Hand-over note, visit to a cave-diving club

The club explores a flooded shaft that goes far below what its divers can reach. It wants a small underwater ROV with twin floats, on a tether, to look at walls and roof and send pictures up. They need one vehicle this year and no series after it.

- Depth: 300 m of fresh water, with silt and rock knocks. Sealing to IP68.
- Size: it goes down through a gate 800 mm wide and 650 mm high, and must be no longer than 800 mm.
- Mass: no more than 85 kg in air; four people carry it.
- In the water it hangs level within 2 degrees, and rises by itself if the power fails. It must take 2 kg of extra instruments, weighed in water.
- Speed: at least 0.4 m/s ahead in still water.
- Picture: colour, with its own light. The view must go at least 40 degrees above and 10 degrees below level.
- The pilot also wants depth, heading and the distance to the wall ahead.
- At the bow they want a holder for a 20 mm probe rod, removable with hand tools.
- Tether: the club has 500 m of 12 mm cable and a console. These give 300 V DC, 1 kW, one data pair and one video pair. The vehicle may be hauled out by its stern with 1,500 N.
- If the data link drops, thrust must stop within 2 seconds.
- The electronics must come out at the shaft mouth with hand tools.

Budget: 40,000 euros for the vehicle, bought parts included. There is no money for tooling that only pays in a series.

# The design

**1. What 300 m and one kilowatt ask**

300 m of water is 2.94 MPa. I size the dry housings for a 3.6 MPa test. The other loads are 1,500 N on the tether eye and 150 N of peak thrust on each propeller (75 N rated, an estimate to be tested).

At 0.4 m/s, a full 0.71 x 0.55 m front with a drag factor of 1 takes 0.5 x 1000 x 0.39 x 0.4² = 31 N. Two rated propellers give 150 N, which leaves 119 N for the tether's drag.

**2. Lift from foam, over lead that lifts out**

Air-filled fairings would be lightest. But a 4 mm plastic shell of 130 mm radius would see 2.94 x 130 / 4 = 96 MPa, far over what ABS bears. So the fairings flood, and rigid closed-cell foam of 250 kg/m³ does the lifting: about 51 litres, or 38 kg of lift.

Foam sits high; steel frame, ballast and trim plates sit low. The centre of buoyancy lies about 129 mm over the centre of mass, so the righting moment is 73 x 9.81 x 0.129 = 92 N m times the sine of the pitch. The frame's hoops and rails flood and vent, and the small cable bridge is welded tight, so they do not change the trim with depth.

The extra 2 kg is bought with trim weights. Twelve lead plates of 0.22 kg weigh 0.20 kg each in water, so 2.4 kg can come off.

**3. Three propellers, not four**

Each motor takes 250 W. Four would use the whole kilowatt. Three take 750 W and leave room for two 50 W lamps and the electronics. I give up sideways thrust, which the closed fairing sides would block anyway.

- The vertical propeller, 180 mm across, stands in the gap between the floats, about 230 mm wide at that height.
- The surge pair outboard of the floats would make the vehicle 710 + 2 x 180 = 1,070 mm wide, too wide for the gate. So they go low under the floats, astern of the bottles, 348 mm apart, with their tips 38 mm over the floor.
- That puts their thrust about 134 mm under the centre of drag. Full rated surge lifts the bow by asin(150 x 0.134 / 92) = 12.6 degrees.

The motor drives its propeller directly: 1.5 N m at 1,300 rpm needs no gearbox. A dry can would put 29 bar across a lip running at 0.8 m/s. The cans are therefore oil-filled, and a spring-biased compensator holds the oil 0.2 bar above the water. Two 6001 bearings take thrust, one each way. The surge cans stand on pylons 14 mm thick, to keep the water's way to the blades open.

**4. Bottles and camera from one pipe size**

A single long bottle on the centre line would take the place of both camera and vertical thruster. Two bottles at the sides leave a 190 mm corridor. The short right one holds the 300 to 48 V converter, the long left one the drivers and control board. Watertight plugs differ in size by service, so a lead cannot go into another service's socket; the three thruster plugs are alike.

All three tubes are 114.3 mm aluminium pipe. At the 98 mm seal seat the hoop stress is 2 x 3.6 x 57.15² / (57.15² - 49²) = 27 MPa, against a yield of about 240 for 6061-T6. A 6 mm wall would also be strong enough, but would leave 1 mm each side of the M4 cover screws. Water puts 3.6 x 7,543 mm² = 27 kN on a cover; the tube's end carries it, not the screws.

**5. A view up the shaft**

A camera tilting inside a fixed housing needs a deep-water dome. I tilt the whole housing instead, behind a flat acrylic port 31 mm thick, and the lamps go with it. The front rail lies just below, so travel is 15 degrees down to 45 up, ending on rubber buffers.

The head is nose-heavy by an estimated 2.7 N m in air and 1.3 in water. The gearmotor's 1.7 N m through an 18 to 72 tooth pair gives 6.8 N m, rated 6 after losses. The rest must cover seal friction at depth. A coupling slipping at 2.4 N m protects the teeth, and a power-off brake holds the head. Water pushes the 10 mm pinion shaft inward with 2.94 x 78.5 = 231 N, which the 608 bearing takes.

**6. A frame to haul on**

Two bent hoops, four straight rails, a bent upper rail and plate skids in 316 stainless make a welded cage, mostly of 25 x 3 mm tube. The tether eye sits on a 12 mm pad across a folded channel between deck and upper rail. At the pad's lower edge the pull gives 480 N x 104 mm = 50 N m on 1,120 mm³, or 45 MPa. The upper rail takes the other 1,020 N. Taken as simply supported at its corners, it sees 510 N x 177 mm = 90 N m on 1,020 mm³, or 88 MPa, under half of 316's yield of about 205.

**7. Four shells off one mould**

The fairing halves are symmetrical fore and aft, so inner and outer shells, left and right, are drawn over the same form and only trimmed differently. That suits a budget without series tooling. A steel strap outside and a tapped one inside close the seam, and the inner one holds the floats down.

**8. Leads out of reach of open blades**

Leads are tied to a keel, the rear hoop and a cable bridge, so that no free span reaches a propeller. The head's lead runs through an oil-filled hose. The camera signal gets a balanced line driver for the 500 m video pair. A boom, held on the left cradle plate by two screws, takes the probe rod.

**Making one vehicle**

- Frame: tube bent or sawn and coped, plate laser-cut, TIG welded, painted.
- Housings, covers, thruster cans, shafts: turned; aluminium anodised, but the tilt drive's can and gland painted.
- Cradle plates: laser-cut. Lamp block and acetal saddles: milled.
- Propellers and pylons: printed in PA12, since their twisted and streamlined shapes need no tool that way.
- Shells: thermoformed ABS, 4 mm. Floats: turned foam with a milled flat.
- Bought: motors, bearings, seals, camera, converter, sensors, plugs, clips.

**Order of assembly**

1. Weld and paint the frame; fit weights, tether socket, eye and pillars.
2. Build and mount the thrusters, and fill them with oil.
3. Wire the trays on their lids and close the bottles.
4. Build the head, close the cradle round it, lower it between the keels, shim and bolt it; add the tilt drive.
5. Slide in the bottles; fit boom, hose and leads.
6. Lower the floats, then fit straps, shells, vertical propeller and tie bar.
7. Trim in fresh water.

For service, pull the plugs, slacken two clips and draw a bottle out ahead. The boom comes off first for the left one.

**Check against the brief**

- 300 m, IP68: tube walls sized for 3.6 MPa; covers and acrylic port to be worked out, then all pressure tested. Silt and rock knocks: not shown; the seals need a run in silt, shells and port a knock test.
- Gate and length: met. 710 of 800 wide, 550 of 650 high over the studs, 694 of 800 long to the tether eye.
- 85 kg: met by estimate, about 70 kg, or 73 with oil and leads.
- Level, gently rising: by estimate within a degree and about 0.6 kg light; to be tested. Rising from 300 m is open: the foam's crush rating and shrinkage must be had from its maker, and at 0.6 / 51 = 1.2% that lift is gone and more foam needed.
- 2 kg of instruments: met for weight, as 2.4 kg of plates can come off. The vehicle stays level only if the instruments sit near the front plates; to be trimmed in water.
- 0.4 m/s: to be tested.
- View: met with the vehicle level, 45 up and 15 down. Hard thrust tips it: unchecked, full surge would leave about 2 degrees below level, and a full climb about 37 above. That would miss the 10 and 40 asked, so the controller must hold the pitch to 4 degrees with the camera within 10 degrees of either stop, which it does not do yet and which would leave 15 - 4 = 11 below and 45 - 4 = 41 above; to be tried in the trim test. This slows climb and dive, but leaves 92 x sin 4° / 0.134 = 48 N for going ahead, against 31 N at 0.4 m/s without the tether. Colour picture and two 50 W lamps: fitted.
- Depth, heading, distance ahead: sensor, compass and sounder are fitted; the heading is to be tested with the motors running.
- Probe holder: missed as drawn. The 20.5 mm bore takes the rod and two screws free the boom, but it points left, 8 mm short of the shell, so the rod cannot reach out. It must point ahead.
- Tether supply: about 870 W at rated load, before losses in converter and cable; to be tested. But the controller allows the drives 18 A x 48 V = 864 W, about 980 W with the rest; that limit must come down, by the cable's resistance, to be asked of the club. Tether pull: met for a straight pull, 88 MPa at most, in the upper rail, against 205; a slanting pull is to be worked out.
- Lost link: designed to stop in 1 second; to be tested.
- Electronics with hand tools: met for both bottles. The camera's tray is slow to reach, as at least the right fairing's shells, the tilt drive and the cradle must come off first. This must be tried at the shaft mouth; failing that, the right shell needs an opening for the drive.
- 40,000 euros: not costed; parts and hours must be priced before release. The single shell mould, stock pipe, direct drive and flat port serve it.

Trade-offs I accept:

- Open propellers can foul slack line, so until guards are fitted the tether must be kept taut when going astern. They can also cut a diver's or carrier's hand, and that I do not accept: safe blades are a need still missed. Before release all three need fixed guards of printed PA12, nearly weightless in water, with gaps too small for a finger, which the model below lacks. Still to be worked out are the grids ahead and astern of the blades, their fixing, and how they open to change a propeller. Room is short: the fairings' crowns stand 2 x (225 - 130) = 190 mm apart, so a guard let down round the 180 mm vertical propeller has 5 mm a side for its wall and the running gap, and the surge blades' tips pass 11 mm from the fairings' edges. Guards cost some thrust, so the speed is to be tested with them on.
- Hoop and bottle lid stand in the surge jets, so I expect about a quarter less thrust astern.
- Hard surge together with a dive would pitch the bow beyond the camera's down travel, so the controller eases both off above 14 degrees, and has yet to do so above 4 with the camera near a stop.

design.py (build123d, millimetres) builds the pieces and their assembly, and ends with product, the parts list, where each made piece names the folder of its shop programs. Its other words: bodies: what moves as one, the first standing still; joins: how the copies of a body hold; joints: a tree, each at 0 in the pose drawn; stops: copies that meet at the end of a range; couples: gears, screws, belts and cables; cables: drawn only; order: each copy with the way it comes from, and how far; show: about six seconds of the product at work; yearly: how many are made in a year; spec: the ratings, loads, sizes and flows of such a product; drives: what moves each axis; tools: tool points with their payload; balances: it walks, flies, swims or balances. Part 1 of 4:

FILE: design.py
"""Tethered cave ROV with twin float fairings, three thrusters and a tilting camera head.

x runs to the right, y astern, z up. Round pieces are built about their own z axis.
"""
import functools
from math import acos, atan, cos, degrees, hypot, pi, radians, sin, tan

from build123d import *


# Threads and screws
PITCH = {2.5: 0.45, 3: 0.5, 4: 0.7, 5: 0.8, 6: 1, 8: 1.25, 10: 1.5, 12: 1.5, 14: 1.5, 15: 1, 16: 1.5, 17: 1, 18: 1.5, 20: 1.5}  # from M12, the fine threads of penetrators and connectors
CLEAR = {2.5: 2.9, 3: 3.4, 4: 4.5, 5: 5.5, 6: 6.6, 8: 9, 10: 11, 16: 16.5, 20: 20.5}
SINK = {4: 9.2, 5: 11.4, 6: 13.7}  # countersinks for ISO 10642
PORT_TAP, LEAD_WAY = 10, 7  # a penetrator's blind thread, and the hole that its lead goes on through
EDGE, LEAD_IN = 0.5, (0.7, 2)  # broken edge; depth and length of a seal's 20 degree lead-in

# Fairings
FAIRING_X, HALF_RUN, CROWN_Z, CROWN_R, LEAN = 225, 208, 398, 130, 12
SHELL_T, SEAM, LIP_Z = 4, 1, 285
BILGE_R, SOLE_IN, DRAFT, SKIRT = 25, 28, 3, 35  # the sole rises outward by the draft
MOUTH_X, MOUTH_Y = 14, -252
JET_X, JET_Y, JET_Z = 50, 232, 230  # the opening astern of each surge propeller
FLOOD_D, FLOOD_PITCH, FLOOD_ROWS = 28, 100, {24: 4, 46: 3}  # degrees from the crown: holes in that row
DRAIN_Y, DRAIN_Z, DRAIN_COUNT = 194, 44, 4
STUD_PITCH, STUD_L, STUD_IN = 200, 45, 15
STRAP_W, STRAP_T, STRAP_LEG, BACKING_W, BACKING_T, BACKING_R = 36, 1.5, 86, 28, 3, 122
SCREW_X, NOSE_ANGLE, END_SCREW = 9.5, 57, 65
TIE_D, TIE_WALL, TIE_END, TIE_FLAT, TIE_HOLE = 10, 1.5, 11, 21, 8.4
BATTEN_W, BATTEN_T, BATTEN_L = 20, 5, 264
FLOAT_JOINT, FLOAT_NOSE, FLOAT_HOLE, PILLAR_D, PILLAR_TAP = -25, -270, 18, 16, 20  # the foam stops short of the noses, so that its lift stands over the heavy stern

# Frame
TUBE_D, TUBE_WALL, BEND_R, HORN = 25, 3, 40, 6
FRAME_X, FRONT_Y, AFT_Y, STERN_Y = 245, -178, 100, 295
LOW_Z, SIDE_Z, TOP_Z, KEEL_X, RAIL_NOSE = 48, 180, 270, 102.5, -215
STATIONS, SLEEVE_D, SLEEVE_BORE = (-140, -65, 10), 16, 7.5  # holes along the rails: two take welded sleeves for bolts and the third floods the tube
VENT_Z = 250  # the air leaves each leg of a hoop just under the upper rail
PLATE_T, SKID_X, SKID_W, SKID_L = 6, 179, 32, 520
LUG_X, LUG_W, LUG_PITCH = 210, 24, 120
CROSS_Y, CROSS_HOLE, CROSS_PITCH, CROSS_ROWS = (-215, -140), 14, 46, {-181: 7, -155: 6}  # its edges; station: holes in that row
TOE = (27, 20, 4)  # the rib ahead of each front foot
BAND_PITCH, BAND_W, BAND_T = 22, 5, 1.2
SHELF_T, SHELF_X, SHELF_L = 3, (205, 255), 440
HEEL_Y, HEEL_END, SHOE = (116, 256), 6, (53, 55)  # the web on a skid's tail, and the plate under a surge propeller
BRIDGE_D, BRIDGE_WALL, BRIDGE_X, BRIDGE_Y, BRIDGE_Z, BRIDGE_R = 12, 1.5, 88, 120, 176, 20
LEG_TIES, BRIDGE_TIES, KEEL_TIE = (104, 148), (-32, 32), 55
DECK_W, DECK_END, TONGUE_W, TONGUE_END, JET_WAY, JET_WAY_END, DECK_RAIL = 416, 160, 148, 304, 160, 230, 20
ANCHOR_D, BACK_W, BACK_T, BACK_FLANGE, BACK_WINDOW, WINDOW_Z = 30, 136, 3, 26, (86, 30), 115
SOCKET_Z, EYE_Z, EYE_PAD, ANODE_AT, BRACKET_TOP = 76, 170, (124, 36, 12), (42, 266), 128
EARTH_Y, LUG_L, LUG_T, BUNDLE_TIES, BUNDLE_ANGLE = 251, 14, 0.8, (-45, 45), 62  # earth terminals, and the ties of the leads on the rear hoop
WEIGHT, WEIGHT_PITCH, WEIGHT_STUD = (48, 70, 6), 50, 50  # lead plates of 0.2 kg
STACKS = {-100: 5, 50: 1}  # station on each skid: its plates. Their number sets the lift, and their share fore and aft the pitch
BALLAST, BALLAST_PITCH = (170, 60, 25), 100  # a lead bar on the crossmember's tongue; it lifts out between the keels
BALLAST_Y = CROSS_Y[1] + BALLAST[1] / 2
SHELF_Z = TOP_Z + TUBE_D / 2 + SHELF_T
ANCHOR_Z = TOP_Z - TUBE_D / 2 - ANCHOR_D / 2
BACK_TOP, DECK_Y = ANCHOR_Z - ANCHOR_D / 2, AFT_Y + TUBE_D / 2
WEIGHT_HOLES = sorted({s * (y + t * WEIGHT_PITCH / 2) for y in STACKS for s in (-1, 1) for t in (-1, 1)})
PILLAR_L = CROWN_Z + BACKING_R - SHELF_Z

# Pressure housings, of 4 inch pipe: schedule 120 for the bottles, 160 for the camera
PIPE_D, BOTTLE_BORE, CAMERA_BORE, SEAT_D, SEAT_L = 114.3, 92, 87.3, 98, 28
FLANGE_T, SPIGOT_L, SEAL_PLAY, CAP_PCD, CAP_SCREWS, CAP_TAP = 10, 20, 0.1, 106, 6, 12
JACKS = 2  # M4 threads in each cover: M4 x 30 screws in them jack it off its O-rings
GROOVE_D, GROOVE_W, GROOVES, POCKET_D, CAP_WALL = 92.4, 4.7, (3.5, 11.5), 74, 15  # for O-rings 92 x 3.5
PORT_R, BOTTLE_PORTS, CAMERA_PORTS, GLAND_H = 27, (30, 90, 150, 210, 270, 330), (60, 120, 270), 16
HEXAGON_H, SOCKET_H, PLUG_L, ANGLE_PLUG, ANGLE_GLAND = 6, 18, 50, (26, 18), (10.5, 16)  # wet-mate connectors; height and reach of the angled outlets
LINK_NOSE, INLET_NOSE, LAMP_NOSE, MOTOR_NOSE, HEAD_NOSE, TILT_NOSE, SOUNDER_NOSE = 20, 18, 17, 16, 15, 14, 12  # each service has its own size, so no plug fits another's socket
PANEL_THREAD, PANEL_NUT, EARTH_TAG = (20, 12), (26, 6), 19  # the tether socket's thread and nut, and the reach of the earth tag under it
BOTTLE_X, BOTTLE_Y, BOTTLE_Z, LONG_L, SHORT_L = 152, (68, 100), 225, 320, 200
TRAY_T, TRAY_TOP, TRAY_W, TRAY_L, SHORT_TRAY_L, TRAY_EARS, EAR_W, EARTH_STUD = 3, -4, 88, 264, 52, (33.6, -24.4), 12, (0, 41.5)
SLED_TOP, SLED_W, SLED_L, SLED_EARS = -25, 66, 240, (14, -39)
BOARD_T, BOARD_W, BOARD_R, BOARD_EDGE, STANDOFF_L = 1.6, 70, 3, 4, 8
DRIVER_L, DRIVER_AT, CONTROL_L, CONTROL_AT = 78, (90, 171, 252), 150, 185
DRIVER_PLUGS = {"motor": (0, -31), "supply": (-19, -31), "signal": (20, 33)}
CONTROL_PLUGS = {"supply": (-1, -66), "lamps": (16, -66), "leak": (-1, -54), "head": (-10, -55), "link": (-17.5, -55), "tilt": (-24.5, -55),
                 "driver 1": (-20, 12), "driver 2": (-20, 48), "driver 3": (-14, 66), "compass": (14, 66)}
RISER_X, RISER_D, STRIP, STRIP_Y, STRIP_HOLES = -38, 6, (56, 16, 18), 70, 24  # the signal leads' holes in the tray; the terminal strip, and its place in the camera
POWER_BLOCK, POWER_AT, STRIP_AT = (40, 20, 16), 70, 51  # their places along the bottles' trays
TAPE, TAPE_START = (12, 0.5), 42  # the leak tapes on the housings' floors
UNIT_HOLES, CONVERTER, COMPASS = (50.8, 48.3), (61, 58, 96), (61, 58, 12)  # half-brick mounting holes

# Thrusters
CAN_D, CAN_L, CAN_BORE, CAN_SEAT, CAN_SPIGOT, CAN_PCD = 80, 135, 55, 62, 12, 71
CAN_GROOVE = (57.2, 4, 3.5)  # diameter, width and place, for an O-ring 57 x 3
STATOR_D, STATOR_BORE, STATOR_Z, STACK_L, ROTOR_D, GLUE = 60, 34, 45, 70, 33, 0.06
BEARING, BEARING_SHOULDER = (12, 28, 8), 23  # 6001
SHAFT_SEAL, NOSE_L, NOSE_D, TAIL_PORT = (12, 22, 5), 20, (60, 36), 21
SEAL_SEATS, FEED_D = (-14, 8), 3  # the floors of the outer and the inner seal in the nose; the hole that feeds oil between them
FILL_VALVE, FILL_ANGLE = (12, 18), 70
SHAFT_D, SHAFT_COLLAR, END_FLOAT, CROSS_PIN, SHAFT_TAP = 16, 18, 0.2, (4, 24), 13
HUB_D, HUB_L, HUB_BORE, PIN_IN = 32, 30, 12.3, 4
COMPENSATOR, BLEED_SEAT, BLEED_TAP, SEAL_LAND = (36, 56), (8, 1), 9, 11.97  # 25 ml of stroke for 90 ml of oil, charged to 15; the seat of a bleed screw
PROP_PITCH, BLADE_EDGE = 130, 1.2
BLADE = ((12, 22, 9), (23, 27, 7.5), (34, 43, 6), (45, 59, 4.8), (56, 68, 4), (67, 68, 3.4), (77, 57, 3), (85, 39, 2.6), (90, 16, 2.2))  # radius, chord, thickness
SURGE_X, SURGE_Y, SURGE_Z, SURGE_TURN, SURGE_SADDLE_Y = 174, 48, 128, 20, 139  # close under the bottles; the blades' tips pass 38 over the floor
HEAVE_Y, HEAVE_Z, HEAVE_SADDLE_Z, HEAVE_TURN = 180, 88, 118, 14
CAN_END = FLANGE_T + CAN_L
NOSE_END = CAN_END + FLANGE_T + NOSE_L
HUB_Z = NOSE_END + 2
TAIL_BEARING_Z, NOSE_BEARING_Z = FLANGE_T + CAN_SPIGOT - BEARING[2], CAN_END - CAN_SPIGOT

# Saddles and their straps
SADDLE_DROP, CLAMP_T, CLAMP_W, CLAMP_END, LINER_T, LINER_SET = 16, 2, 20, 7, 3, 2.4
CAN_BOLTS, CAN_SADDLE_W, CAN_SADDLE_H, SURGE_SADDLE_H = 53, 30, 56, SURGE_Z - LOW_Z
PYLON, PYLON_FOOT, PYLON_BOLTS, PYLON_CLIPS = (14, 36), (64, 42, 8), 24, 27  # a surge saddle's streamlined stem, its foot, and the places of its bolts and clips
CRADLE_D, CRADLE_OFFSET, CRADLE_W, CRADLE_END, CRADLE_STOP = 48, 24, 34, 35, (5, 6)  # the stop's thickness and height
BOTTLE_BOLTS, BOTTLE_SADDLE_W, BOTTLE_SADDLE_H = (TOP_Z - SIDE_Z) / 2, 20, FRAME_X - TUBE_D / 2 - BOTTLE_X
BOTTLE_DROP, SADDLE_TAP, LIP_D, LIP_OFFSET, LIP_W, LIP_L, CLIP = 32, 20, 90, 20, 70, 14, (2.5, 12, (16, 8))  # the clip's thickness, width and head

# Camera head, about its pivot: y astern along the housing, z up
PIVOT_Y, PIVOT_Z, POSE, TILT_UP, TILT_DOWN = -70, 163, 7, 45, 15
CAMERA_L, CAMERA_FRONT, PORT_T, PORT_STEP, RING_BORE = 300, -175, 22, 9, 92
MODULE, LENS, MODULE_Y, MODULE_HOLES = (50, 85, 50), (42, 20), -85, 50
LINE_DRIVER, LINE_DRIVER_Y = (40, 30, 16), 10  # the video line driver, on the tray between the camera and its terminal strip
COLLAR_W, COLLAR_WALL, BOSS_X, BOSS_H, SLIT, PINCH_W, PINCH_Z, PINCH_END = 32, 4, 68, 44, 2, 22, -70, -77
PIN_D, PIN_L, PIN_X, WHEEL_SCREWS = 12, 30, 58.5, 15
GEAR_MODULE, WHEEL_TEETH, PINION_TEETH, WHEEL_W, BACKLASH, SPACER_D = 1.25, 72, 18, 8, 0.1, 64
BUSH_D, BUSH_BORE, BUSH_FLANGE = 16, 12.2, (22, 1.5)  # the bore closes by 0.08 when pressed in
BLOCK_W, BLOCK_T, BLOCK_Y, BLOCK_TOP, BLOCK_LOW, BLOCK_R = 150, 28, -158, 104, 34, 8
BLOCK_SCREW_ANGLE, BLOCK_SCREW_SEAT, BLOCK_SCREW_L, BLOCK_TAP = 11, 96, 45, 7.5
LAMP_X, LAMP_Z, LAMP_D, LAMP_BODY, LAMP_RIM, LAMP_NECK, LAMP_L = 46.5, 76, 60, 40, 12, 24, 80
GLASS, GLASS_POCKET, APERTURE = (45, 10), 46, 32  # DIN 7080 sight glass, 45 +-0.5 across, for 40 bar on this aperture
GASKET_T, GASKET_SET, CUSHION_T, BEZEL_GAP = 1.5, 1.2, 1, 0.5  # the bezel stands off the body, and so clamps a glass of any thickness
BEZEL_BORE, BEZEL_T, BEZEL_PCD, BEZEL_TAP = 39, 4, 54, 7
BULB, BULB_PINS, HOLDER, HOLDER_Z, WELL_D, WELL_Z = (12, 44), 7.5, (17, 10), 52, 17.25, 46  # a GY6.35 capsule; its tip stays 5 off the glass
SPLICE, SPLICE_Y, LEAD_TIE, BIGHT = (12, 28), 32, 105, 14  # the lamps' leads join on top of the housing
COLLAR_BORE = PIPE_D + 0.1
CAMERA_REAR = CAMERA_FRONT + CAMERA_L + FLANGE_T
GEAR_CENTRES = GEAR_MODULE * (WHEEL_TEETH + PINION_TEETH) / 2
GLASS_Z = CUSHION_T - BEZEL_GAP
GLASS_SEAT = GLASS_Z + GLASS[1] + GASKET_SET
SPLICE_Z = (PIPE_D + SPLICE[0]) / 2

# Cradle and tilt drive
CHEEK_T, CHEEK_FOOT, CHEEK_R, SHOULDER_Z = 10, (-162, 24), 8, 183
SHIM = (30, 35, 2)  # packs out the gap between cheek and keel, whatever the welding has left
CHEEK_X = KEEL_X - TUBE_D / 2 - SHIM[2] - CHEEK_T
CROSS_TIE_D, CROSS_TIE_TAP, BUFFER, STOP_ARMS = 20, 17, (30, 60), (100, 85)  # the housing meets the buffers so far ahead and astern of its pivot
TILT_DIP, TILT_FLANGE, TILT_PCD, TILT_SPIGOT, TILT_GLAND_T, TILT_FLANGE_T = 20, 58, 50, 36, 11, 6
TILT_Y, TILT_Z = PIVOT_Y - GEAR_CENTRES * cos(radians(TILT_DIP)), PIVOT_Z - GEAR_CENTRES * sin(radians(TILT_DIP))

# Along the tilt drive, outward from the cheek's outer face
TILT_SEAL, TILT_WEB, PINION_BEARING, PINION_BEARING_Z, END_BEARING, END_BEARING_Z = (10, 22, 6), (2, 4), (10, 19, 5), 5, (8, 22, 7), 22  # bearings 6800 and 608
TILT_SEAT, TILT_SEAT_END, TILT_GROOVE, NECK_D, NECK_END = 36, 19, (32.8, 2.65, 13.2), 34, 31  # for an O-ring 32 x 2
MOUNT_L, MOUNT_BORE, MOUNT_WINDOW, COUPLING, COUPLING_SCREWS, SHAFT_FLAT = 26, 19, 9, (18, 25), (38, 49), 0.5
GEARMOTOR, MOTOR_FLANGE, MOTOR_PCD, MOTOR_PILOT, MOTOR_SHAFT, MOTOR_TAP = (22, 90), (34, 3), 28.5, 1.5, (6, 14), 7
TILT_CAN_D, TILT_ROOT_D, TILT_RECESS, TILT_BORE, TILT_CAN_END, TILT_END = 36, 40, (35, 64), 26, 187, 10  # 30 behind the motor, for its plug and the cores' slack
PINION_W, PINION_END, PINION_LEAD_IN, THRUST_RING = 9, 41, (9, 1.5), (8.1, 12, 0.5)  # a 15 degree cone from under the lips' free bore; the ring on its shoulder
PINION_Z, COUPLING_Z, MOTOR_Z = BOSS_X - EDGE - CHEEK_X - CHEEK_T, END_BEARING_Z + END_BEARING[2], NECK_END + MOUNT_L

# Boom, sounder and hose
BOOM_Y, BOOM_Z, BOOM_L, BOOM_FACE, MAST_W, MAST_TOP = -297, 229, 131, 40, 20, 282
BOOM_COLLAR, BOOM_ROOT, BOOM_WAIST, BOOM_SLEEVE, BOOM_CUP, BOOM_BORE, BOOM_SPIGOT = (36, 4), (32, 8), (26, 60), 29, (34, 12), 20.5, (14, 8)
BOOM_SLOTS, BOOM_PAD, BOOM_PAD_Z, BOOM_PAD_SEAT, KNOB_Z = ((10, 56, 7), (95, 118, 12)), (32, 30, 3), 76, 13, 52
BOOM_FOOT, BOOM_FOOT_PITCH, FEELER_D, FEELER_Z = (24, 76, 12), 54, 20, 4
SOUNDER_X, SOUNDER_Y, SOUNDER_Z, SOUNDER_D, SOUNDER_L, SOUNDER_THREAD = 135, -166, 104, 62, 41, 14
ANGLE_W, ANGLE_T, ANGLE_LEG, ANGLE_SCREWS = 30, 3, 48, (-186, -204)
HOSE_D, HOSE_BORE, HOSE_X, ELBOW_RISE, BARB_L, BARB_BORE = 26, 19, -73, 31, 18, 14
JUNCTION, JUNCTION_X, JUNCTION_Y, JUNCTION_SCREWS, COVER_T = (30, 44, 28), -77, 2, (-37, -3), 14
CHAMBER, CHAMBER_SEAL, BARB_TAIL = (19, 25), (22, 27.4, 1.5), 14  # room for the splices; the groove of an O-ring 22 x 2, whose inner wall backs it against the water
OIL_X, FILL_Z, BLEED_Z = -73, 201, 215.5  # the oil goes in at the block, and the air leaves under the penetrator in the cover
HOSE_PORT = 270
HOSE_Y, HOSE_Z = BOTTLE_Y[0] + ELBOW_RISE, BOTTLE_Z + PORT_R * sin(radians(HOSE_PORT))
HOSE_START = -BOTTLE_X + PORT_R * cos(radians(HOSE_PORT)) + HOSE_D / 2
SHORT_HOSE_L, LONG_HOSE_L = HOSE_X - HOSE_D / 2 - HOSE_START, HOSE_Y - HOSE_D / 2 - JUNCTION_Y - HEXAGON_H
JUNCTION_TOP, CHAMBER_Y = SHOULDER_Z + JUNCTION[2], JUNCTION_Y - JUNCTION[1] / 2

RIGHT, LEFT, AFT, AHEAD, UP, DOWN = (1, 0, 0), (-1, 0, 0), (0, 1, 0), (0, -1, 0), (0, 0, 1), (0, 0, -1)
ON, UNDER, SIDES = (Align.CENTER, Align.CENTER, Align.MIN), (Align.CENTER, Align.CENTER, Align.MAX), (-1, 1)


# ---------------------------------------------------------------- sketches and features


def at(origin, way=UP, across=None):
    """A place whose z axis points along way."""
    return Plane(origin=origin, z_dir=way, x_dir=across).location


def polar(r, angle):
    return r * cos(radians(angle)), r * sin(radians(angle))


def spaced(count, pitch):
    return [(k - (count - 1) / 2) * pitch for k in range(count)]


def circle_of(pcd, count, start=0):
    return [polar(pcd / 2, start + 360 * k / count) for k in range(count)]


def corners(width, length):
    return [(a * width / 2, b * length / 2) for a in SIDES for b in SIDES]


def outline(*points, plane=Plane.XY):
    """A closed sketch through (u, v) or (u, v, size): a positive size chamfers that corner, a negative one rounds it."""
    with BuildSketch() as sketch:
        with BuildLine():
            Polyline(*(p[:2] for p in points), close=True)
        make_face()
        for u, v, size in (p for p in points if len(p) == 3):
            corner = sketch.vertices().sort_by_distance((u, v, 0))[0]
            chamfer(corner, size) if size > 0 else fillet(corner, -size)
    return plane * sketch.sketch


def turned(*points):
    """Half of a round piece's section, through (diameter, z)."""
    return outline(*((p[0] / 2, *p[1:]) for p in points), plane=Plane.XZ)


def groove(d, root, z, width):
    return (d, z), (root, z), (root, z + width), (d, z + width)


def mouth(d, z, inward):
    """A bore's mouth at z with its lead-in, from the face inward."""
    return (d + 2 * LEAD_IN[0], z), (d, z + inward * LEAD_IN[1])


def drill(d, depth):
    Cylinder(d / 2, depth, align=UNDER, mode=Mode.SUBTRACT)


def tap(d, depth):
    drill(d, depth)
    drill(d - PITCH[d], depth + 2 * PITCH[d])


def countersink(d):
    Cone(0, SINK[d] / 2, SINK[d] / 2, align=UNDER, mode=Mode.SUBTRACT)


def hexagon(flats, z=0):
    with BuildSketch(Plane.XY.offset(z)) as sketch:
        RegularPolygon(flats / 2, 6, major_radius=False)
    return sketch.sketch


def gear(teeth):
    """Involute teeth of 20 degrees, the first on +x."""
    pitch = GEAR_MODULE * teeth / 2
    base, tip, root = pitch * cos(radians(20)), pitch + GEAR_MODULE, pitch - 1.25 * GEAR_MODULE
    involute = lambda r: tan(acos(base / r)) - acos(base / r)
    half = lambda r: degrees((pi * GEAR_MODULE / 2 - BACKLASH) / (2 * pitch) + involute(pitch) - involute(max(r, base)))
    low = max(root, base)
    with BuildLine() as tooth:
        for side in SIDES:
            ThreePointArc(*(polar(r, side * half(r)) for r in (low, (low + tip) / 2, tip)))
            if low > root:
                Line(polar(root, side * half(low)), polar(low, side * half(low)))
        RadiusArc(polar(tip, -half(tip)), polar(tip, half(tip)), -tip)
        RadiusArc(polar(root, half(low)), polar(root, 360 / teeth - half(low)), -root)
    return Face(Wire([edge.rotate(Axis.Z, 360 * k / teeth) for k in range(teeth) for edge in tooth.edges()]))


# ---------------------------------------------------------------- fairings and floats


def shoulder(r):
    """Where the crown of radius r runs into the leaning side: distance from the crown's axis, and height."""
    return r * cos(radians(LEAN)), CROWN_Z - r * sin(radians(LEAN))


def flank(r, z):
    return shoulder(r)[0] - (shoulder(r)[1] - z) * tan(radians(LEAN))


def cross_section(r):
    with BuildSketch(Plane.XZ.offset(-HALF_RUN)) as sketch:
        with BuildLine():
            RadiusArc((0, CROWN_Z + r), shoulder(r), r)
            Polyline(shoulder(r), (flank(r, -BILGE_R), -BILGE_R), (0, -BILGE_R), (0, CROWN_Z + r))
        make_face()
    return sketch.sketch


def side_view(r, low):
    """A fairing's outline along its strap, down to the height low."""
    y, z = HALF_RUN + shoulder(r)[0], shoulder(r)[1]
    heel = HALF_RUN + flank(r, low)
    with BuildSketch(Plane.YZ) as sketch:
        with BuildLine():
            Polyline((y, z), (heel, low), (-heel, low), (-y, z))
            RadiusArc((-y, z), (-HALF_RUN, CROWN_Z + r), r)
            Line((-HALF_RUN, CROWN_Z + r), (HALF_RUN, CROWN_Z + r))
            RadiusArc((HALF_RUN, CROWN_Z + r), (y, z), r)
        make_face()
    return sketch.sketch


@functools.cache
def half_fairing(inset, skirt):
    """The solid half on +x, inset from the skin, and run on past the seam by a drafted skirt."""
    r = CROWN_R - inset
    sole = Plane(origin=(-SOLE_IN, 0, PLATE_T), z_dir=(-sin(radians(DRAFT)), 0, cos(radians(DRAFT))))
    with BuildPart() as body:
        revolve(cross_section(r), Axis((0, HALF_RUN, 0), UP), 90)
        mirror(about=Plane.XZ)
        extrude(cross_section(r), 2 * HALF_RUN, dir=AHEAD)
        extrude(side_view(r, -BILGE_R), skirt, dir=LEFT, taper=-DRAFT)
        split(bisect_by=sole.offset(inset))
        fillet([e for e in body.faces().sort_by(Axis.Z)[0].edges() if e.center().X > 1 - skirt], BILGE_R - inset)
    return body.part


def on_strap(r):
    """The places of a strap's screws at the radius r, each pointing outward: four pairs."""
    nose, end = polar(1, 90 - NOSE_ANGLE), polar(1, -LEAN)
    spots = ((HALF_RUN + r * nose[0], CROWN_Z + r * nose[1], nose), (HALF_RUN + r * end[0] + END_SCREW * end[1], CROWN_Z + r * end[1] - END_SCREW * end[0], end))
    return [at((x * SCREW_X, s * y, z), (0, s * n[0], n[1])) for s in SIDES for y, z, n in spots for x in SIDES]


def studs(r):
    return [Pos(0, y, CROWN_Z + r) for y in spaced(3, STUD_PITCH)]


def shell_holes(outer):
    """Place and diameter of each hole in a shell, pointing outward."""
    holes = [(place, CLEAR[8]) for place in studs(CROWN_R)] + [(place, CLEAR[5]) for place in on_strap(CROWN_R) if place.position.X > 0]
    for angle, count in FLOOD_ROWS.items():
        up, out = polar(1, angle)
        holes += [(at((CROWN_R * out, y, CROWN_Z + CROWN_R * up), (out, 0, up)), FLOOD_D) for y in spaced(count, FLOOD_PITCH)]
    if outer:
        out, up = polar(1, -LEAN)
        holes += [(at((0, s * DRAIN_Y, PLATE_T), DOWN), FLOOD_D) for s in SIDES]
        holes += [(at((flank(CROWN_R, DRAIN_Z), y, DRAIN_Z), (out, 0, up)), FLOOD_D) for y in spaced(DRAIN_COUNT, 2 * DRAIN_Y / (DRAIN_COUNT - 1))]
        holes += [(at((LUG_X - FAIRING_X, y, PLATE_T), DOWN), CLEAR[5]) for y in spaced(3, LUG_PITCH)]
    return holes


def make_inner_shell():
    with BuildPart() as shell:
        add(half_fairing(0, SKIRT))
        add(half_fairing(SHELL_T, SKIRT + SHELL_T), mode=Mode.SUBTRACT)
        split(bisect_by=Plane.YZ.offset(SEAM / 2))
        split(bisect_by=Plane.XY.offset(LIP_Z))
        for place, d in shell_holes(outer=False):
            with Locations(place):
                Hole(d / 2, 2 * SHELL_T)
    return shell.part


@functools.cache
def make_right_shell():
    far = 600
    with BuildPart() as shell:
        add(half_fairing(0, SKIRT))
        add(half_fairing(SHELL_T, SKIRT + SHELL_T), mode=Mode.SUBTRACT)
        split(bisect_by=Plane.YZ.offset(-SOLE_IN))
        for x, y0, y1, z0, z1 in ((SEAM / 2, -far, far, LIP_Z, far), (MOUTH_X, -far, MOUTH_Y, 0, LIP_Z), (MOUTH_X, JET_Y, far, 0, LIP_Z), (JET_X, JET_Y, far, 0, JET_Z)):
            extrude(outline((y0, z0), (y1, z0), (y1, z1), (y0, z1), plane=Plane.YZ.offset(x)), far, dir=LEFT, mode=Mode.SUBTRACT)
        for place, d in shell_holes(outer=True):
            with Locations(place):
                Hole(d / 2, 2 * SHELL_T)
    return shell.part


def make_left_shell():
    with BuildPart() as shell:
        add(mirror(make_right_shell(), Plane.YZ, mode=Mode.PRIVATE))
    return shell.part


def rolled_strip(r, thickness, width, screw_hole):
    """A strip over a fairing's crown, r on its inside, with its ends cut square."""
    end = polar(1, -LEAN)
    with BuildPart() as strip:
        extrude(side_view(r + thickness, 0), width / 2, both=True)
        extrude(side_view(r, -1), width, both=True, mode=Mode.SUBTRACT)
        for s in SIDES:
            with Locations(at((0, s * (HALF_RUN + r * end[0] + STRAP_LEG * end[1]), CROWN_Z + r * end[1] - STRAP_LEG * end[0]), (0, -s * end[1], end[0]), RIGHT)):
                Box(2 * width, 2 * width, CROWN_Z, align=UNDER, mode=Mode.SUBTRACT)
        with Locations(*studs(r)):
            Hole(CLEAR[8] / 2, 2 * thickness)
        with Locations(*on_strap(r)):
            Hole(screw_hole / 2, 2 * thickness)
    return strip.part


def make_strap():
    return rolled_strip(CROWN_R, STRAP_T, STRAP_W, CLEAR[5])


def make_backing_strap():
    """Lies under the seam, takes the strap's screws and holds the floats down"""
    return rolled_strip(BACKING_R, BACKING_T, BACKING_W, 5)


def make_tie_bar():
    """Along x, its flattened ends flush with its underside at z = 0."""
    flat_w, flat_t = pi * (TIE_D - TIE_WALL) / 2 + TIE_WALL, 2 * TIE_WALL
    flat_x = FAIRING_X + TIE_END - TIE_FLAT
    round_x = flat_x - 1.2 * TIE_D
    with BuildPart() as bar:
        with BuildSketch(Plane.YZ.offset(flat_x)) as flat:
            with Locations((0, flat_t / 2)):
                SlotOverall(flat_w, flat_t)
        with BuildSketch(Plane.YZ.offset(round_x)) as full:
            with Locations((0, TIE_D / 2)):
                SlotOverall(TIE_D + 0.02, TIE_D)
        loft(ruled=True)
        extrude(flat.sketch, TIE_FLAT, dir=RIGHT)
        extrude(full.sketch, round_x, dir=LEFT)
        with Locations(at((0, 0, TIE_D / 2), LEFT)):
            drill(TIE_D - 2 * TIE_WALL, round_x)
        with Locations((FAIRING_X, 0, flat_t)):
            Hole(TIE_HOLE / 2, flat_t)
        mirror(about=Plane.YZ)
    return bar.part


def make_batten():
    with BuildPart() as batten:
        with BuildSketch():
            RectangleRounded(BATTEN_W, BATTEN_L, 4)
            with GridLocations(0, LUG_PITCH, 1, 3):
                Circle(5 / 2, mode=Mode.SUBTRACT)
        extrude(amount=BATTEN_T)
    return batten.part


def float_block(start, end, pillars):
    """Along z from the fairing's middle, flat on -y."""
    with BuildPart() as block:
        with BuildSketch(Plane.XZ):
            with BuildLine():
                FilletPolyline((0, start), (BACKING_R, start), (BACKING_R, HALF_RUN), radius=3)
                RadiusArc((BACKING_R, HALF_RUN), (0, HALF_RUN + BACKING_R), -BACKING_R)
                Line((0, HALF_RUN + BACKING_R), (0, start))
            make_face()
            Rectangle(4 * BACKING_R, 2 * end, mode=Mode.INTERSECT)
        revolve(axis=Axis.Z)
        split(bisect_by=Plane.XZ.offset(CROWN_Z - SHELF_Z), keep=Keep.BOTTOM)
        with Locations(*(at((0, 0, z), AFT) for z in pillars)):
            Hole(FLOAT_HOLE / 2)
    return block.part


FRONT_FLOAT = dict(start=-FLOAT_JOINT, end=-FLOAT_NOSE, pillars=[STUD_PITCH])
REAR_FLOAT = dict(start=FLOAT_JOINT, end=HALF_RUN + BACKING_R, pillars=[0, STUD_PITCH])


def make_front_float():
    return float_block(**FRONT_FLOAT)


def make_rear_float():
    return float_block(**REAR_FLOAT)


def make_pillar():
    with BuildPart() as pillar:
        revolve(turned((0, 0), (PILLAR_D, 0, EDGE), (PILLAR_D, PILLAR_L, 1), (0, PILLAR_L)), Axis.Z)
        with Locations(at((0, 0, 0), DOWN), Pos(0, 0, PILLAR_L)):
            tap(8, PILLAR_TAP)
    return pillar.part


# ---------------------------------------------------------------- frame


def bent_u(reach):
    """A U of frame tube in the xy plane: its base on the x axis, its legs along +y."""
    with BuildPart() as tube:
        with BuildLine() as path:
            FilletPolyline((-FRAME_X, reach), (-FRAME_X, 0), (FRAME_X, 0), (FRAME_X, reach), radius=BEND_R)
        with BuildSketch(Plane(origin=(-FRAME_X, reach, 0), z_dir=AHEAD)):
            Circle(TUBE_D / 2)
            Circle(TUBE_D / 2 - TUBE_WALL, mode=Mode.SUBTRACT)
        sweep(path=path.line)
    return tube.part


def make_hoop():
    with BuildPart() as hoop:
        add(bent_u(TOP_Z - LOW_Z - HORN))
        with Locations(*((s * FRAME_X, TOP_Z - LOW_Z) for s in SIDES)):
            Hole(TUBE_D / 2, TUBE_D)
        with Locations(*(at((s * KEEL_X / 2, -TUBE_D / 2, 0), AHEAD) for s in SIDES)):
            drill(CLEAR[5], TUBE_D / 2)  # floods the tube
        with Locations(*((s * FRAME_X, VENT_Z - LOW_Z) for s in SIDES)):
            Hole(CLEAR[5] / 2, TUBE_D)  # vents it
    return hoop.part


def make_upper_rail():
    with BuildPart() as rail:
        add(bent_u(STERN_Y - RAIL_NOSE))
        with Locations(*(at((0, STERN_Y - y, 0), RIGHT) for y in STATIONS)):
            Hole(SLEEVE_D / 2)
    return rail.part


def stringer(cope_way):
    """A tube along y between the hoops, coped to them."""
    with BuildPart() as tube:
        with BuildSketch(Plane.XZ.offset(HORN - AFT_Y)):
            Circle(TUBE_D / 2)
            Circle(TUBE_D / 2 - TUBE_WALL, mode=Mode.SUBTRACT)
        extrude(amount=AFT_Y - FRONT_Y - 2 * HORN)
        with Locations(*(at((0, y, 0), cope_way) for y in (FRONT_Y, AFT_Y))):
            Hole(TUBE_D / 2, TUBE_D)
        with Locations(*(at((0, y, 0), RIGHT) for y in STATIONS)):
            Hole(SLEEVE_D / 2, TUBE_D)
    return tube.part


def make_keel():
    return stringer(RIGHT)


def make_side_rail():
    return stringer(UP)


def make_rail_sleeve():
    """Welded through a rail: it takes a bolt's pull off the tube's walls and gives a flat seat"""
    d = SLEEVE_D - 0.1
    with BuildPart() as sleeve:
        revolve(turned((SLEEVE_BORE, -TUBE_D / 2), (d, -TUBE_D / 2, EDGE), (d, TUBE_D / 2, EDGE), (SLEEVE_BORE, TUBE_D / 2)), Axis.Z)
    return sleeve.part


def make_anchor_tube():
    with BuildPart() as tube:
        with BuildSketch():
            Circle(ANCHOR_D / 2)
            Circle(ANCHOR_D / 2 - TUBE_WALL, mode=Mode.SUBTRACT)
        extrude(amount=BACK_W / 2, both=True)
    return tube.part


def make_skid():
    """The right one; the left one is the same, turned end for end."""
    with BuildPart() as skid:
        with BuildSketch():
            RectangleRounded(SKID_W, SKID_L, 3)
            with Locations((LUG_X - SKID_X - LUG_W / 2, 0)):
                with GridLocations(0, LUG_PITCH, 1, 3):
                    RectangleRounded(2 * LUG_W, LUG_W, 6)
        extrude(amount=PLATE_T)
        with Locations(*(at((LUG_X - SKID_X, y, 0), DOWN) for y in spaced(3, LUG_PITCH))):
            drill(CLEAR[5], PLATE_T)
            countersink(5)
        with Locations(*((0, y, PLATE_T) for y in WEIGHT_HOLES)):
            drill(6, PLATE_T)
    return skid.part


def make_crossmember():
    """Its tongue carries the ballast"""
    end, tongue = SKID_X - SKID_W / 2, BALLAST[0] / 2
    half = [(end, CROSS_Y[0]), (end, CROSS_Y[1]), (tongue, CROSS_Y[1], -6), (tongue, CROSS_Y[1] + BALLAST[1], -6)]
    with BuildPart() as bar:
        with BuildSketch():
            add(outline(*half, *((-p[0], *p[1:]) for p in half[::-1])))
            with Locations(*((x, y) for y, count in CROSS_ROWS.items() for x in spaced(count, CROSS_PITCH))):
                Circle(CROSS_HOLE / 2, mode=Mode.SUBTRACT)
        extrude(amount=PLATE_T, dir=UP)
        with Locations(*((x, BALLAST_Y, PLATE_T) for x in spaced(2, BALLAST_PITCH))):
            drill(6, PLATE_T)
    return bar.part


def make_toe_rib():
    """Braces a front foot on its skid; its x points ahead."""
    length, high, thick = TOE
    with BuildPart() as rib:
        extrude(outline((0, 0), (length, 0), (length, thick), (thick, high), (0, high)), thick, dir=UP)
    return rib.part


def make_foot():
    """Stands on a skid under a hoop; the blue bands pass beside its neck."""
    high, neck = LOW_Z - TUBE_D / 2 - PLATE_T, (BAND_PITCH - BAND_W) / 2 - EDGE
    half = [(SKID_W / 2 - 2, 0), (SKID_W / 2 - 2, high - 8, -2), (neck, high - 8, -2), (neck, high)]
    with BuildPart() as foot:
        extrude(outline(*half, *((-p[0], *p[1:]) for p in half[::-1])), PLATE_T, dir=UP)
    return foot.part


def make_heel_post():
    """A web along a skid's tail, which it props against the deck; its x is the vehicle's y"""
    high = LOW_Z - 2 * PLATE_T
    with BuildPart() as post:
        extrude(outline((HEEL_Y[0], 0), (HEEL_Y[1], 0), (HEEL_Y[1], HEEL_END, -3), (DECK_END, high), (HEEL_Y[0], high)), PLATE_T, dir=UP)
    return post.part


def make_propeller_shoe():
    """Widens a skid under its propeller and keeps stones from the blades"""
    with BuildPart() as shoe:
        extrude(outline((0, -SHOE[1] / 2), (SHOE[0], -SHOE[1] / 2, -15), (SHOE[0], SHOE[1] / 2, -15), (0, SHOE[1] / 2)), PLATE_T, dir=UP)
    return shoe.part


def make_cable_bridge():
    """Stands on the deck, welded tight; the leads are tied to it, out of reach of the blades."""
    high = BRIDGE_Z - LOW_Z
    with BuildPart() as bridge:
        with BuildLine() as path:
            FilletPolyline((-BRIDGE_X, 0), (-BRIDGE_X, high), (BRIDGE_X, high), (BRIDGE_X, 0), radius=BRIDGE_R)
        with BuildSketch(Plane(origin=(-BRIDGE_X, 0, 0), z_dir=AFT)):
            Circle(BRIDGE_D / 2)
            Circle(BRIDGE_D / 2 - BRIDGE_WALL, mode=Mode.SUBTRACT)
        sweep(path=path.line)
    return bridge.part


ANODES = [(s * ANODE_AT[0], ANODE_AT[1]) for s in SIDES]
DECK_TAPS = [(s * (SURGE_X + t * PYLON_BOLTS), SURGE_SADDLE_Y, 6) for s in SIDES for t in SIDES] + [(x, y, 6) for x, y in ANODES] + [(0, EARTH_Y, 4)]


def make_deck():
    """Its middle is open for the heave thruster's jet"""
    inner, outer = JET_WAY / 2, JET_WAY / 2 + DECK_RAIL
    half = [(inner, JET_WAY_END, -20), (inner, DECK_Y, -3), (DECK_W / 2, DECK_Y, -3), (DECK_W / 2, DECK_END, -8), (outer, DECK_END, -15), (outer, JET_WAY_END + DECK_RAIL / 2, -15), (TONGUE_W / 2, TONGUE_END, -3)]
    with BuildPart() as deck:
        extrude(outline(*half, *((-p[0], *p[1:]) for p in half[::-1])), PLATE_T, dir=UP)
        for x, y, d in DECK_TAPS:
            with Locations((x, y, PLATE_T)):
                drill(d, PLATE_T)
    return deck.part


def make_heave_bracket():
    """Stands on the deck and carries the heave thruster's saddle"""
    half, high = CAN_BOLTS + CLAMP_END, BRACKET_TOP - LOW_Z
    with BuildPart() as bracket:
        extrude(outline((-half, 0), (half, 0), (half, high, -6), (-half, high, -6)), PLATE_T, dir=UP)
        with BuildSketch():
            with Locations((0, SOCKET_Z - LOW_Z)):
                SlotOverall(80, 30)
            with Locations(*((s * CAN_BOLTS, HEAVE_SADDLE_Z - LOW_Z) for s in SIDES)):
                Circle(6 / 2)
        extrude(amount=PLATE_T, mode=Mode.SUBTRACT)
    return bracket.part


def make_rear_plate():
    """A channel whose web lies on z = 0, y upright from the deck."""
    a, b = BACK_W / 2, BACK_W / 2 - BACK_T
    with BuildPart() as plate:
        extrude(outline((-a, BACK_FLANGE), (-a, 0, -2 * BACK_T), (a, 0, -2 * BACK_T), (a, BACK_FLANGE), (b, BACK_FLANGE), (b, BACK_T, -BACK_T), (-b, BACK_T, -BACK_T), (-b, BACK_FLANGE), plane=Plane.XZ), BACK_TOP - LOW_Z, dir=AFT)
        with BuildSketch():
            with Locations((0, WINDOW_Z - LOW_Z)):
                RectangleRounded(*BACK_WINDOW, 3)
            for z, d in ((SOCKET_Z, PANEL_THREAD[0]), (EYE_Z, 10)):
                with Locations((0, z - LOW_Z)):
                    Circle(CLEAR[d] / 2)
        extrude(amount=BACK_T, mode=Mode.SUBTRACT)
    return plate.part


def make_eye_pad():
    """Welded across the rear plate, it leads the tether's pull into the flanges"""
    with BuildPart() as pad:
        with BuildSketch():
            RectangleRounded(*EYE_PAD[:2], 6)
            Circle(10 / 2, mode=Mode.SUBTRACT)
        extrude(amount=EYE_PAD[2])
    return pad.part


def make_float_shelf():
    with BuildPart() as shelf:
        with BuildSketch():
            with Locations((sum(SHELF_X) / 2 - FAIRING_X, 0)):
                RectangleRounded(SHELF_X[1] - SHELF_X[0], SHELF_L, 10)
            with GridLocations(0, STUD_PITCH, 1, 3):
                Circle(CLEAR[8] / 2, mode=Mode.SUBTRACT)
        extrude(amount=SHELF_T)
    return shelf.part


# ---------------------------------------------------------------- saddles and straps: the held cylinder's axis is z


def make_can_saddle():
    with BuildPart() as block:
        with BuildSketch():
            with Locations((0, -(SADDLE_DROP + CAN_SADDLE_H) / 2)):
                RectangleRounded(2 * (CAN_BOLTS + CLAMP_END), CAN_SADDLE_H - SADDLE_DROP, 1)
            Circle(CAN_D / 2, mode=Mode.SUBTRACT)
        extrude(amount=CAN_SADDLE_W / 2, both=True)
        with Locations(*(at((s * CAN_BOLTS, -SADDLE_DROP, 0), AFT) for s in SIDES)):
            drill(CLEAR[6], CAN_SADDLE_H)
    return block.part


def make_surge_saddle():
    """A slim pylon, so that the water reaches the propeller. Two clips go round can and cradle, and the thruster's tail bears on the stop; z runs ahead."""
    tail, (stop_t, stop_h) = SURGE_SADDLE_Y - SURGE_Y, CRADLE_STOP
    with BuildPart() as pylon:
        with BuildSketch(Plane.XY.offset(-CRADLE_END)):
            with Locations((0, -CRADLE_OFFSET)):
                Circle(CRADLE_D / 2)
            Rectangle(CRADLE_W, 2 * CAN_D, mode=Mode.INTERSECT)
            Circle(CAN_D / 2 - stop_h, mode=Mode.SUBTRACT)
        extrude(amount=CRADLE_END + tail + stop_t)
        with BuildSketch(Plane.XZ.offset(SURGE_SADDLE_H)):
            RectangleRounded(*PYLON_FOOT[:2], 12)
        extrude(amount=PYLON_FOOT[2], dir=AFT)
        with BuildSketch(Plane.XZ.offset(SURGE_SADDLE_H)):
            Ellipse(PYLON[0] / 2, PYLON[1] / 2)
        extrude(amount=SURGE_SADDLE_H - CAN_D / 2, dir=AFT)
        fillet(pylon.faces().filter_by(Axis.Y).sort_by(Axis.Y)[1].inner_wires().edges(), 2.5)
        with Locations((0, 0, tail)):
            drill(CAN_D, tail + CRADLE_END)
        with Locations(*(at((s * PYLON_BOLTS, PYLON_FOOT[2] - SURGE_SADDLE_H, 0), AFT) for s in SIDES)):
            drill(CLEAR[6], PYLON_FOOT[2])
    return pylon.part


def make_bottle_saddle():
    """A clip goes round the bottle and the lip; with the clips slack, the bottle slides out ahead."""
    with BuildPart() as block:
        with BuildSketch():
            with Locations((0, -(BOTTLE_DROP + BOTTLE_SADDLE_H) / 2)):
                RectangleRounded(2 * (BOTTLE_BOLTS + CLAMP_END), BOTTLE_SADDLE_H - BOTTLE_DROP, 1)
        extrude(amount=BOTTLE_SADDLE_W / 2, both=True)
        with BuildSketch(Plane.XY.offset(BOTTLE_SADDLE_W / 2)):
            with Locations((0, -LIP_OFFSET)):
                Circle(LIP_D / 2)
                Rectangle(LIP_W, 2 * LIP_D, mode=Mode.INTERSECT)
        extrude(amount=LIP_L)
        Hole(PIPE_D / 2)
        with Locations(*(at((s * BOTTLE_BOLTS, -BOTTLE_SADDLE_H, 0), AHEAD) for s in SIDES)):
            tap(6, SADDLE_TAP)
    return block.part


def make_can_strap():
    """When its feet seat on the saddle, its rubber liner is squeezed by a fifth."""
    r, sole, end = CAN_D / 2 + LINER_SET, -SADDLE_DROP, CAN_BOLTS + CLAMP_END
    with BuildPart() as strap:
        with BuildSketch():
            with BuildLine():
                FilletPolyline((r, 0), (r, sole), (end, sole), radius=2 * CLAMP_T)
                Line((end, sole), (end, sole + CLAMP_T))
                FilletPolyline((end, sole + CLAMP_T), (r + CLAMP_T, sole + CLAMP_T), (r + CLAMP_T, 0), radius=CLAMP_T)
                mirror(about=Plane.YZ)
                for radius in (r, r + CLAMP_T):
                    CenterArc((0, 0), radius, 0, 180)
            make_face()
        extrude(amount=CLAMP_W / 2, both=True)
        with Locations(*(at((s * CAN_BOLTS, sole + CLAMP_T, 0), AFT) for s in SIDES)):
            drill(CLEAR[6], CLAMP_T)
    return strap.part


# ---------------------------------------------------------------- pressure housings: z runs inward from a lid's outer face


def pressure_tube(length, bore, far_seat):
    with BuildPart() as tube:
        revolve(turned((PIPE_D, 0, EDGE), (PIPE_D, length, EDGE), *mouth(SEAT_D, length, -1), (SEAT_D, length - far_seat), (bore, length - far_seat), (bore, SEAT_L), (SEAT_D, SEAT_L), *mouth(SEAT_D, 0, 1)[::-1]), Axis.Z)
        with Locations(*(at((x, y, z), way) for x, y in circle_of(CAP_PCD, CAP_SCREWS) for z, way in ((0, DOWN), (length, UP)))):
            tap(4, CAP_TAP)
    return tube.part


def make_long_bottle():
    return pressure_tube(LONG_L, BOTTLE_BORE, SEAT_L)


def make_short_bottle():
    return pressure_tube(SHORT_L, BOTTLE_BORE, SEAT_L)


def camera_tube_holes():
    """Where the lamp block's screws enter the camera tube, pointing outward."""
    z = CAMERA_FRONT + CAMERA_L - BLOCK_Y - BLOCK_T / 2
    return [at((*polar(PIPE_D / 2, 90 + s * BLOCK_SCREW_ANGLE), z), (*polar(1, 90 + s * BLOCK_SCREW_ANGLE), 0)) for s in SIDES]


def make_camera_tube():
    with BuildPart() as tube:
        add(pressure_tube(CAMERA_L, CAMERA_BORE, PORT_T))
        with Locations(*camera_tube_holes()):
            tap(4, BLOCK_TAP)
    return tube.part

def end_cap(pocket, ports, blind, blind_size):
    """ports: (x, y, thread) through the wall; blind: tapped holes in the inner face."""
    d, end = SEAT_D - SEAL_PLAY, FLANGE_T + SPIGOT_L
    inside = ((POCKET_D, end, EDGE), (POCKET_D, CAP_WALL, -1.2), (0, CAP_WALL)) if pocket else ((0, end),)
    with BuildPart() as cap:
        revolve(turned((0, 0), (PIPE_D, 0, EDGE), (PIPE_D, FLANGE_T, EDGE), (d, FLANGE_T), *(p for z in GROOVES for p in groove(d, GROOVE_D, FLANGE_T + z, GROOVE_W)), (d, end, 1), *inside), Axis.Z)
        with Locations(*(at((x, y, 0), DOWN) for x, y in circle_of(CAP_PCD, CAP_SCREWS))):
            drill(CLEAR[4], FLANGE_T)
        with Locations(*(at((x, y, 0), DOWN) for x, y in circle_of(CAP_PCD, JACKS, 90))):
            drill(4, FLANGE_T)
        for x, y, thread in ports:
            with Locations(at((x, y, 0), DOWN)):
                drill(thread, CAP_WALL)
        with Locations(*((x, y, end) for x, y in blind)):
            tap(blind_size, 2.5 * blind_size)
    return cap.part


BOTTLE_LID = dict(pocket=True, ports=[(0, 0, 16)] + [(*polar(PORT_R, a), 12) for a in BOTTLE_PORTS], blind=[(s * TRAY_EARS[0], TRAY_EARS[1]) for s in SIDES] + [EARTH_STUD], blind_size=4)
CAMERA_LID = dict(pocket=True, ports=[(*polar(PORT_R, a), 12) for a in CAMERA_PORTS], blind=[(s * SLED_EARS[0], SLED_EARS[1]) for s in SIDES], blind_size=4)
BOTTLE_CAP = dict(pocket=False, ports=[], blind=corners(*UNIT_HOLES), blind_size=3)


def make_bottle_lid():
    return end_cap(**BOTTLE_LID)


def make_camera_lid():
    return end_cap(**CAMERA_LID)


def make_bottle_cap():
    """Solid, as the heat sink of the converter."""
    return end_cap(**BOTTLE_CAP)


def make_port():
    d, step = SEAT_D - SEAL_PLAY, RING_BORE - 0.4
    with BuildPart() as port:
        revolve(turned((0, 0), (d, 0, 0.7), *groove(d, GROOVE_D, GROOVES[1], GROOVE_W), (d, PORT_T, EDGE), (step, PORT_T), (step, PORT_T + PORT_STEP, 1), (0, PORT_T + PORT_STEP)), Axis.Z)
    return port.part


def make_port_ring():
    with BuildPart() as ring:
        revolve(turned((RING_BORE, 0, EDGE), (PIPE_D, 0, EDGE), (PIPE_D, FLANGE_T, EDGE), (RING_BORE, FLANGE_T, 2)), Axis.Z)
        with Locations(*((x, y, FLANGE_T) for x, y in circle_of(CAP_PCD, CAP_SCREWS))):
            drill(CLEAR[4], FLANGE_T)
    return ring.part


def board_holes(length):
    return corners(BOARD_W - 2 * BOARD_EDGE, length - 2 * BOARD_EDGE)


def standoff_holes():
    """(x, z along the tray, side): the drivers stand above, the control board hangs below."""
    return [(x, z + dz, 1) for z in DRIVER_AT for x, dz in board_holes(DRIVER_L)] + [(x, CONTROL_AT + dz, -1) for x, dz in board_holes(CONTROL_L)]


def tray(top, width, length, ears, holes):
    """Hangs on the lid by two ears that are folded down; the tube's bore steadies its edges."""
    face, low = FLANGE_T + SPIGOT_L, ears[1] - EAR_W / 2
    neck = face + 4 * TRAY_T
    with BuildPart() as plate:
        extrude(outline((-width / 2, neck, -4), (width / 2, neck, -4), (width / 2, face + length, -8), (-width / 2, face + length, -8), plane=Plane.XZ.offset(-top)), TRAY_T, dir=AHEAD)
        for s in SIDES:
            side = Plane.YZ.offset(s * ears[0] - EAR_W / 2)
            extrude(outline((top, neck), (top, face, -2 * TRAY_T), (ears[1], face), (ears[1], face + TRAY_T), (top - TRAY_T, face + TRAY_T, -TRAY_T), (top - TRAY_T, neck), plane=side), EAR_W, dir=RIGHT)
            with Locations((s * ears[0], ears[1], face + TRAY_T)):
                Cylinder(EAR_W / 2, TRAY_T, align=UNDER)
                drill(CLEAR[4], TRAY_T)
        for x, z, d in holes:
            with Locations(at((x, top, z), AFT)):
                drill(d, TRAY_T)
    return plate.part


SLED_SCREWS = [(0, MODULE_Y + y) for y in spaced(2, MODULE_HOLES)] + [(x, y) for y in (STRIP_Y, LINE_DRIVER_Y) for x in spaced(2, STRIP_HOLES)]
POWER_SCREWS, STRIP_SCREWS = ([(x, z) for x in spaced(2, STRIP_HOLES)] for z in (POWER_AT, STRIP_AT))
BOARD_TRAY = dict(top=TRAY_TOP, width=TRAY_W, length=TRAY_L, ears=TRAY_EARS,
                  holes=[(x, z, 4.2) for x, z, _ in standoff_holes()] + [(RISER_X, z + DRIVER_PLUGS["signal"][1], RISER_D) for z in DRIVER_AT] + [(x, z, CLEAR[3]) for x, z in POWER_SCREWS])
POWER_TRAY = dict(top=TRAY_TOP, width=TRAY_W, length=SHORT_TRAY_L, ears=TRAY_EARS, holes=[(x, z, CLEAR[3]) for x, z in POWER_SCREWS + STRIP_SCREWS])
CAMERA_TRAY = dict(top=SLED_TOP, width=SLED_W, length=SLED_L, ears=SLED_EARS, holes=[(x, CAMERA_REAR - y, CLEAR[3]) for x, y in SLED_SCREWS])


def make_board_tray():
    return tray(**BOARD_TRAY)


def make_power_tray():
    return tray(**POWER_TRAY)


def make_camera_tray():
    return tray(**CAMERA_TRAY)


def board(length):
    with BuildPart() as card:
        with BuildSketch():
            RectangleRounded(BOARD_W, length, BOARD_R)
            with Locations(*board_holes(length)):
                Circle(3.2 / 2, mode=Mode.SUBTRACT)
        extrude(amount=BOARD_T)
    return card.part


def make_driver_board():
    return board(DRIVER_L)


def make_control_board():
    return board(CONTROL_L)


# ---------------------------------------------------------------- thruster: z runs from the tail's outer face to the propeller


def make_thruster_can():
    seat, a, b = CAN_SPIGOT + 2, FLANGE_T, CAN_END
    with BuildPart() as can:
        revolve(turned((CAN_D, a, EDGE), (CAN_D, b, EDGE), *mouth(CAN_SEAT, b, -1), (CAN_SEAT, b - seat), (STATOR_D + GLUE, b - seat, EDGE), (STATOR_D + GLUE, STATOR_Z), (CAN_BORE, STATOR_Z),
                       (CAN_BORE, a + seat), (CAN_SEAT, a + seat), *mouth(CAN_SEAT, a, 1)[::-1]), Axis.Z)
        with Locations(*(at((x, y, z), way) for x, y in circle_of(CAN_PCD, 4, 45) for z, way in ((a, DOWN), (b, UP)))):
            tap(4, CAP_TAP)
    return can.part


def can_plug(end_float):
    """The flange, seal spigot and sliding bearing seat that tail and nose share, from the flange's outer corner inward."""
    d, end, seat = CAN_SEAT - SEAL_PLAY, FLANGE_T + CAN_SPIGOT, BEARING[1] + 0.01
    return ((CAN_D, 0, EDGE), (CAN_D, FLANGE_T, EDGE), (d, FLANGE_T), *groove(d, CAN_GROOVE[0], FLANGE_T + CAN_GROOVE[2], CAN_GROOVE[1]), (d, end, 1),
            (seat, end, EDGE), (seat, TAIL_BEARING_Z - end_float), (BEARING_SHOULDER, TAIL_BEARING_Z - end_float))


OIL_PORTS = ((180, 10), (FILL_ANGLE, 8))  # angle and thread: the compensator, and the fill valve through which it is charged in place


def make_thruster_tail():
    with BuildPart() as tail:
        revolve(turned((0, 0), *can_plug(END_FLOAT), (BEARING_SHOULDER, TAIL_BEARING_Z - 3), (0, TAIL_BEARING_Z - 3)), Axis.Z)
        with Locations(*((x, y, FLANGE_T) for x, y in circle_of(CAN_PCD, 4, 45))):
            drill(CLEAR[4], FLANGE_T)
        with Locations(at((TAIL_PORT, 0, 0), DOWN)):
            tap(12, PORT_TAP)
            drill(LEAD_WAY, FLANGE_T + CAN_SPIGOT)
        for angle, thread in OIL_PORTS:
            with Locations(at((*polar(TAIL_PORT, angle), 0), DOWN)):
                tap(thread, PORT_TAP)
                drill(thread - PITCH[thread], FLANGE_T + CAN_SPIGOT)
    return tail.part


def make_thruster_nose():
    """Built like the tail, with its cone toward -z; its bearing takes the shaft's pull, and the tail's takes its push.

    The bleed hole opens between the two seals, and the feed hole joins it to the can: no lip carries more than the compensator's 0.2 bar.
    """
    (outer, inner), way, seat = SEAL_SEATS, SHAFT_SEAL[0] + 2, SHAFT_SEAL[1]
    with BuildPart() as nose:
        revolve(turned((seat, -NOSE_L, EDGE), (NOSE_D[1], -NOSE_L), (NOSE_D[0], 0), *can_plug(0), (seat, inner + SHAFT_SEAL[2]), (seat, inner), (way, inner), (way, outer), (seat, outer)), Axis.Z)
        with Locations(*((x, y, FLANGE_T) for x, y in circle_of(CAN_PCD, 4, 45))):
            drill(CLEAR[4], FLANGE_T)
        with Locations((-TAIL_PORT, 0, FLANGE_T + CAN_SPIGOT)):
            drill(FEED_D, CAN_SPIGOT + FLANGE_T / 2)
        with Locations(at((-CAN_D / 2, 0, FLANGE_T / 2), LEFT)):  # the air leaves here as the oil comes in at the tail
            drill(*BLEED_SEAT)
            drill(4, BLEED_SEAT[1] + BLEED_TAP)
            drill(4 - PITCH[4], CAN_D / 2)
    return nose.part


def make_thruster_shaft(stock=0):
    """The nose bearing's seat and the seals' land are ground; stock is what the lathe leaves on their diameter."""
    seat = BEARING[0] + 0.01
    a, b, end = TAIL_BEARING_Z + BEARING[2], NOSE_BEARING_Z, HUB_Z + HUB_L - 0.3
    land = ((seat + stock, b), (seat + stock, end - LEAD_IN[1] * (1 + (seat + stock - SEAL_LAND) / (2 * LEAD_IN[0])))) if stock else \
        ((seat, b), (seat, b + BEARING[2] + 1), (SEAL_LAND, b + BEARING[2] + 1), (SEAL_LAND, end - LEAD_IN[1]))
    with BuildPart() as shaft:
        revolve(turned((0, TAIL_BEARING_Z), (seat, TAIL_BEARING_Z, EDGE), (seat, a), (SHAFT_D, a, 0.3), (SHAFT_D, STATOR_Z - 5), (SHAFT_COLLAR, STATOR_Z - 5), (SHAFT_COLLAR, STATOR_Z), (SHAFT_D, STATOR_Z),
                       (SHAFT_D, b, 0.3), *land, (SEAL_LAND - 2 * LEAD_IN[0], end), (0, end)), Axis.Z)
        with Locations((0, 0, end)):
            tap(5, SHAFT_TAP)
        with Locations(at((0, 0, HUB_Z + PIN_IN), AFT)):
            Hole((CROSS_PIN[0] - 0.02) / 2)
    return shaft.part
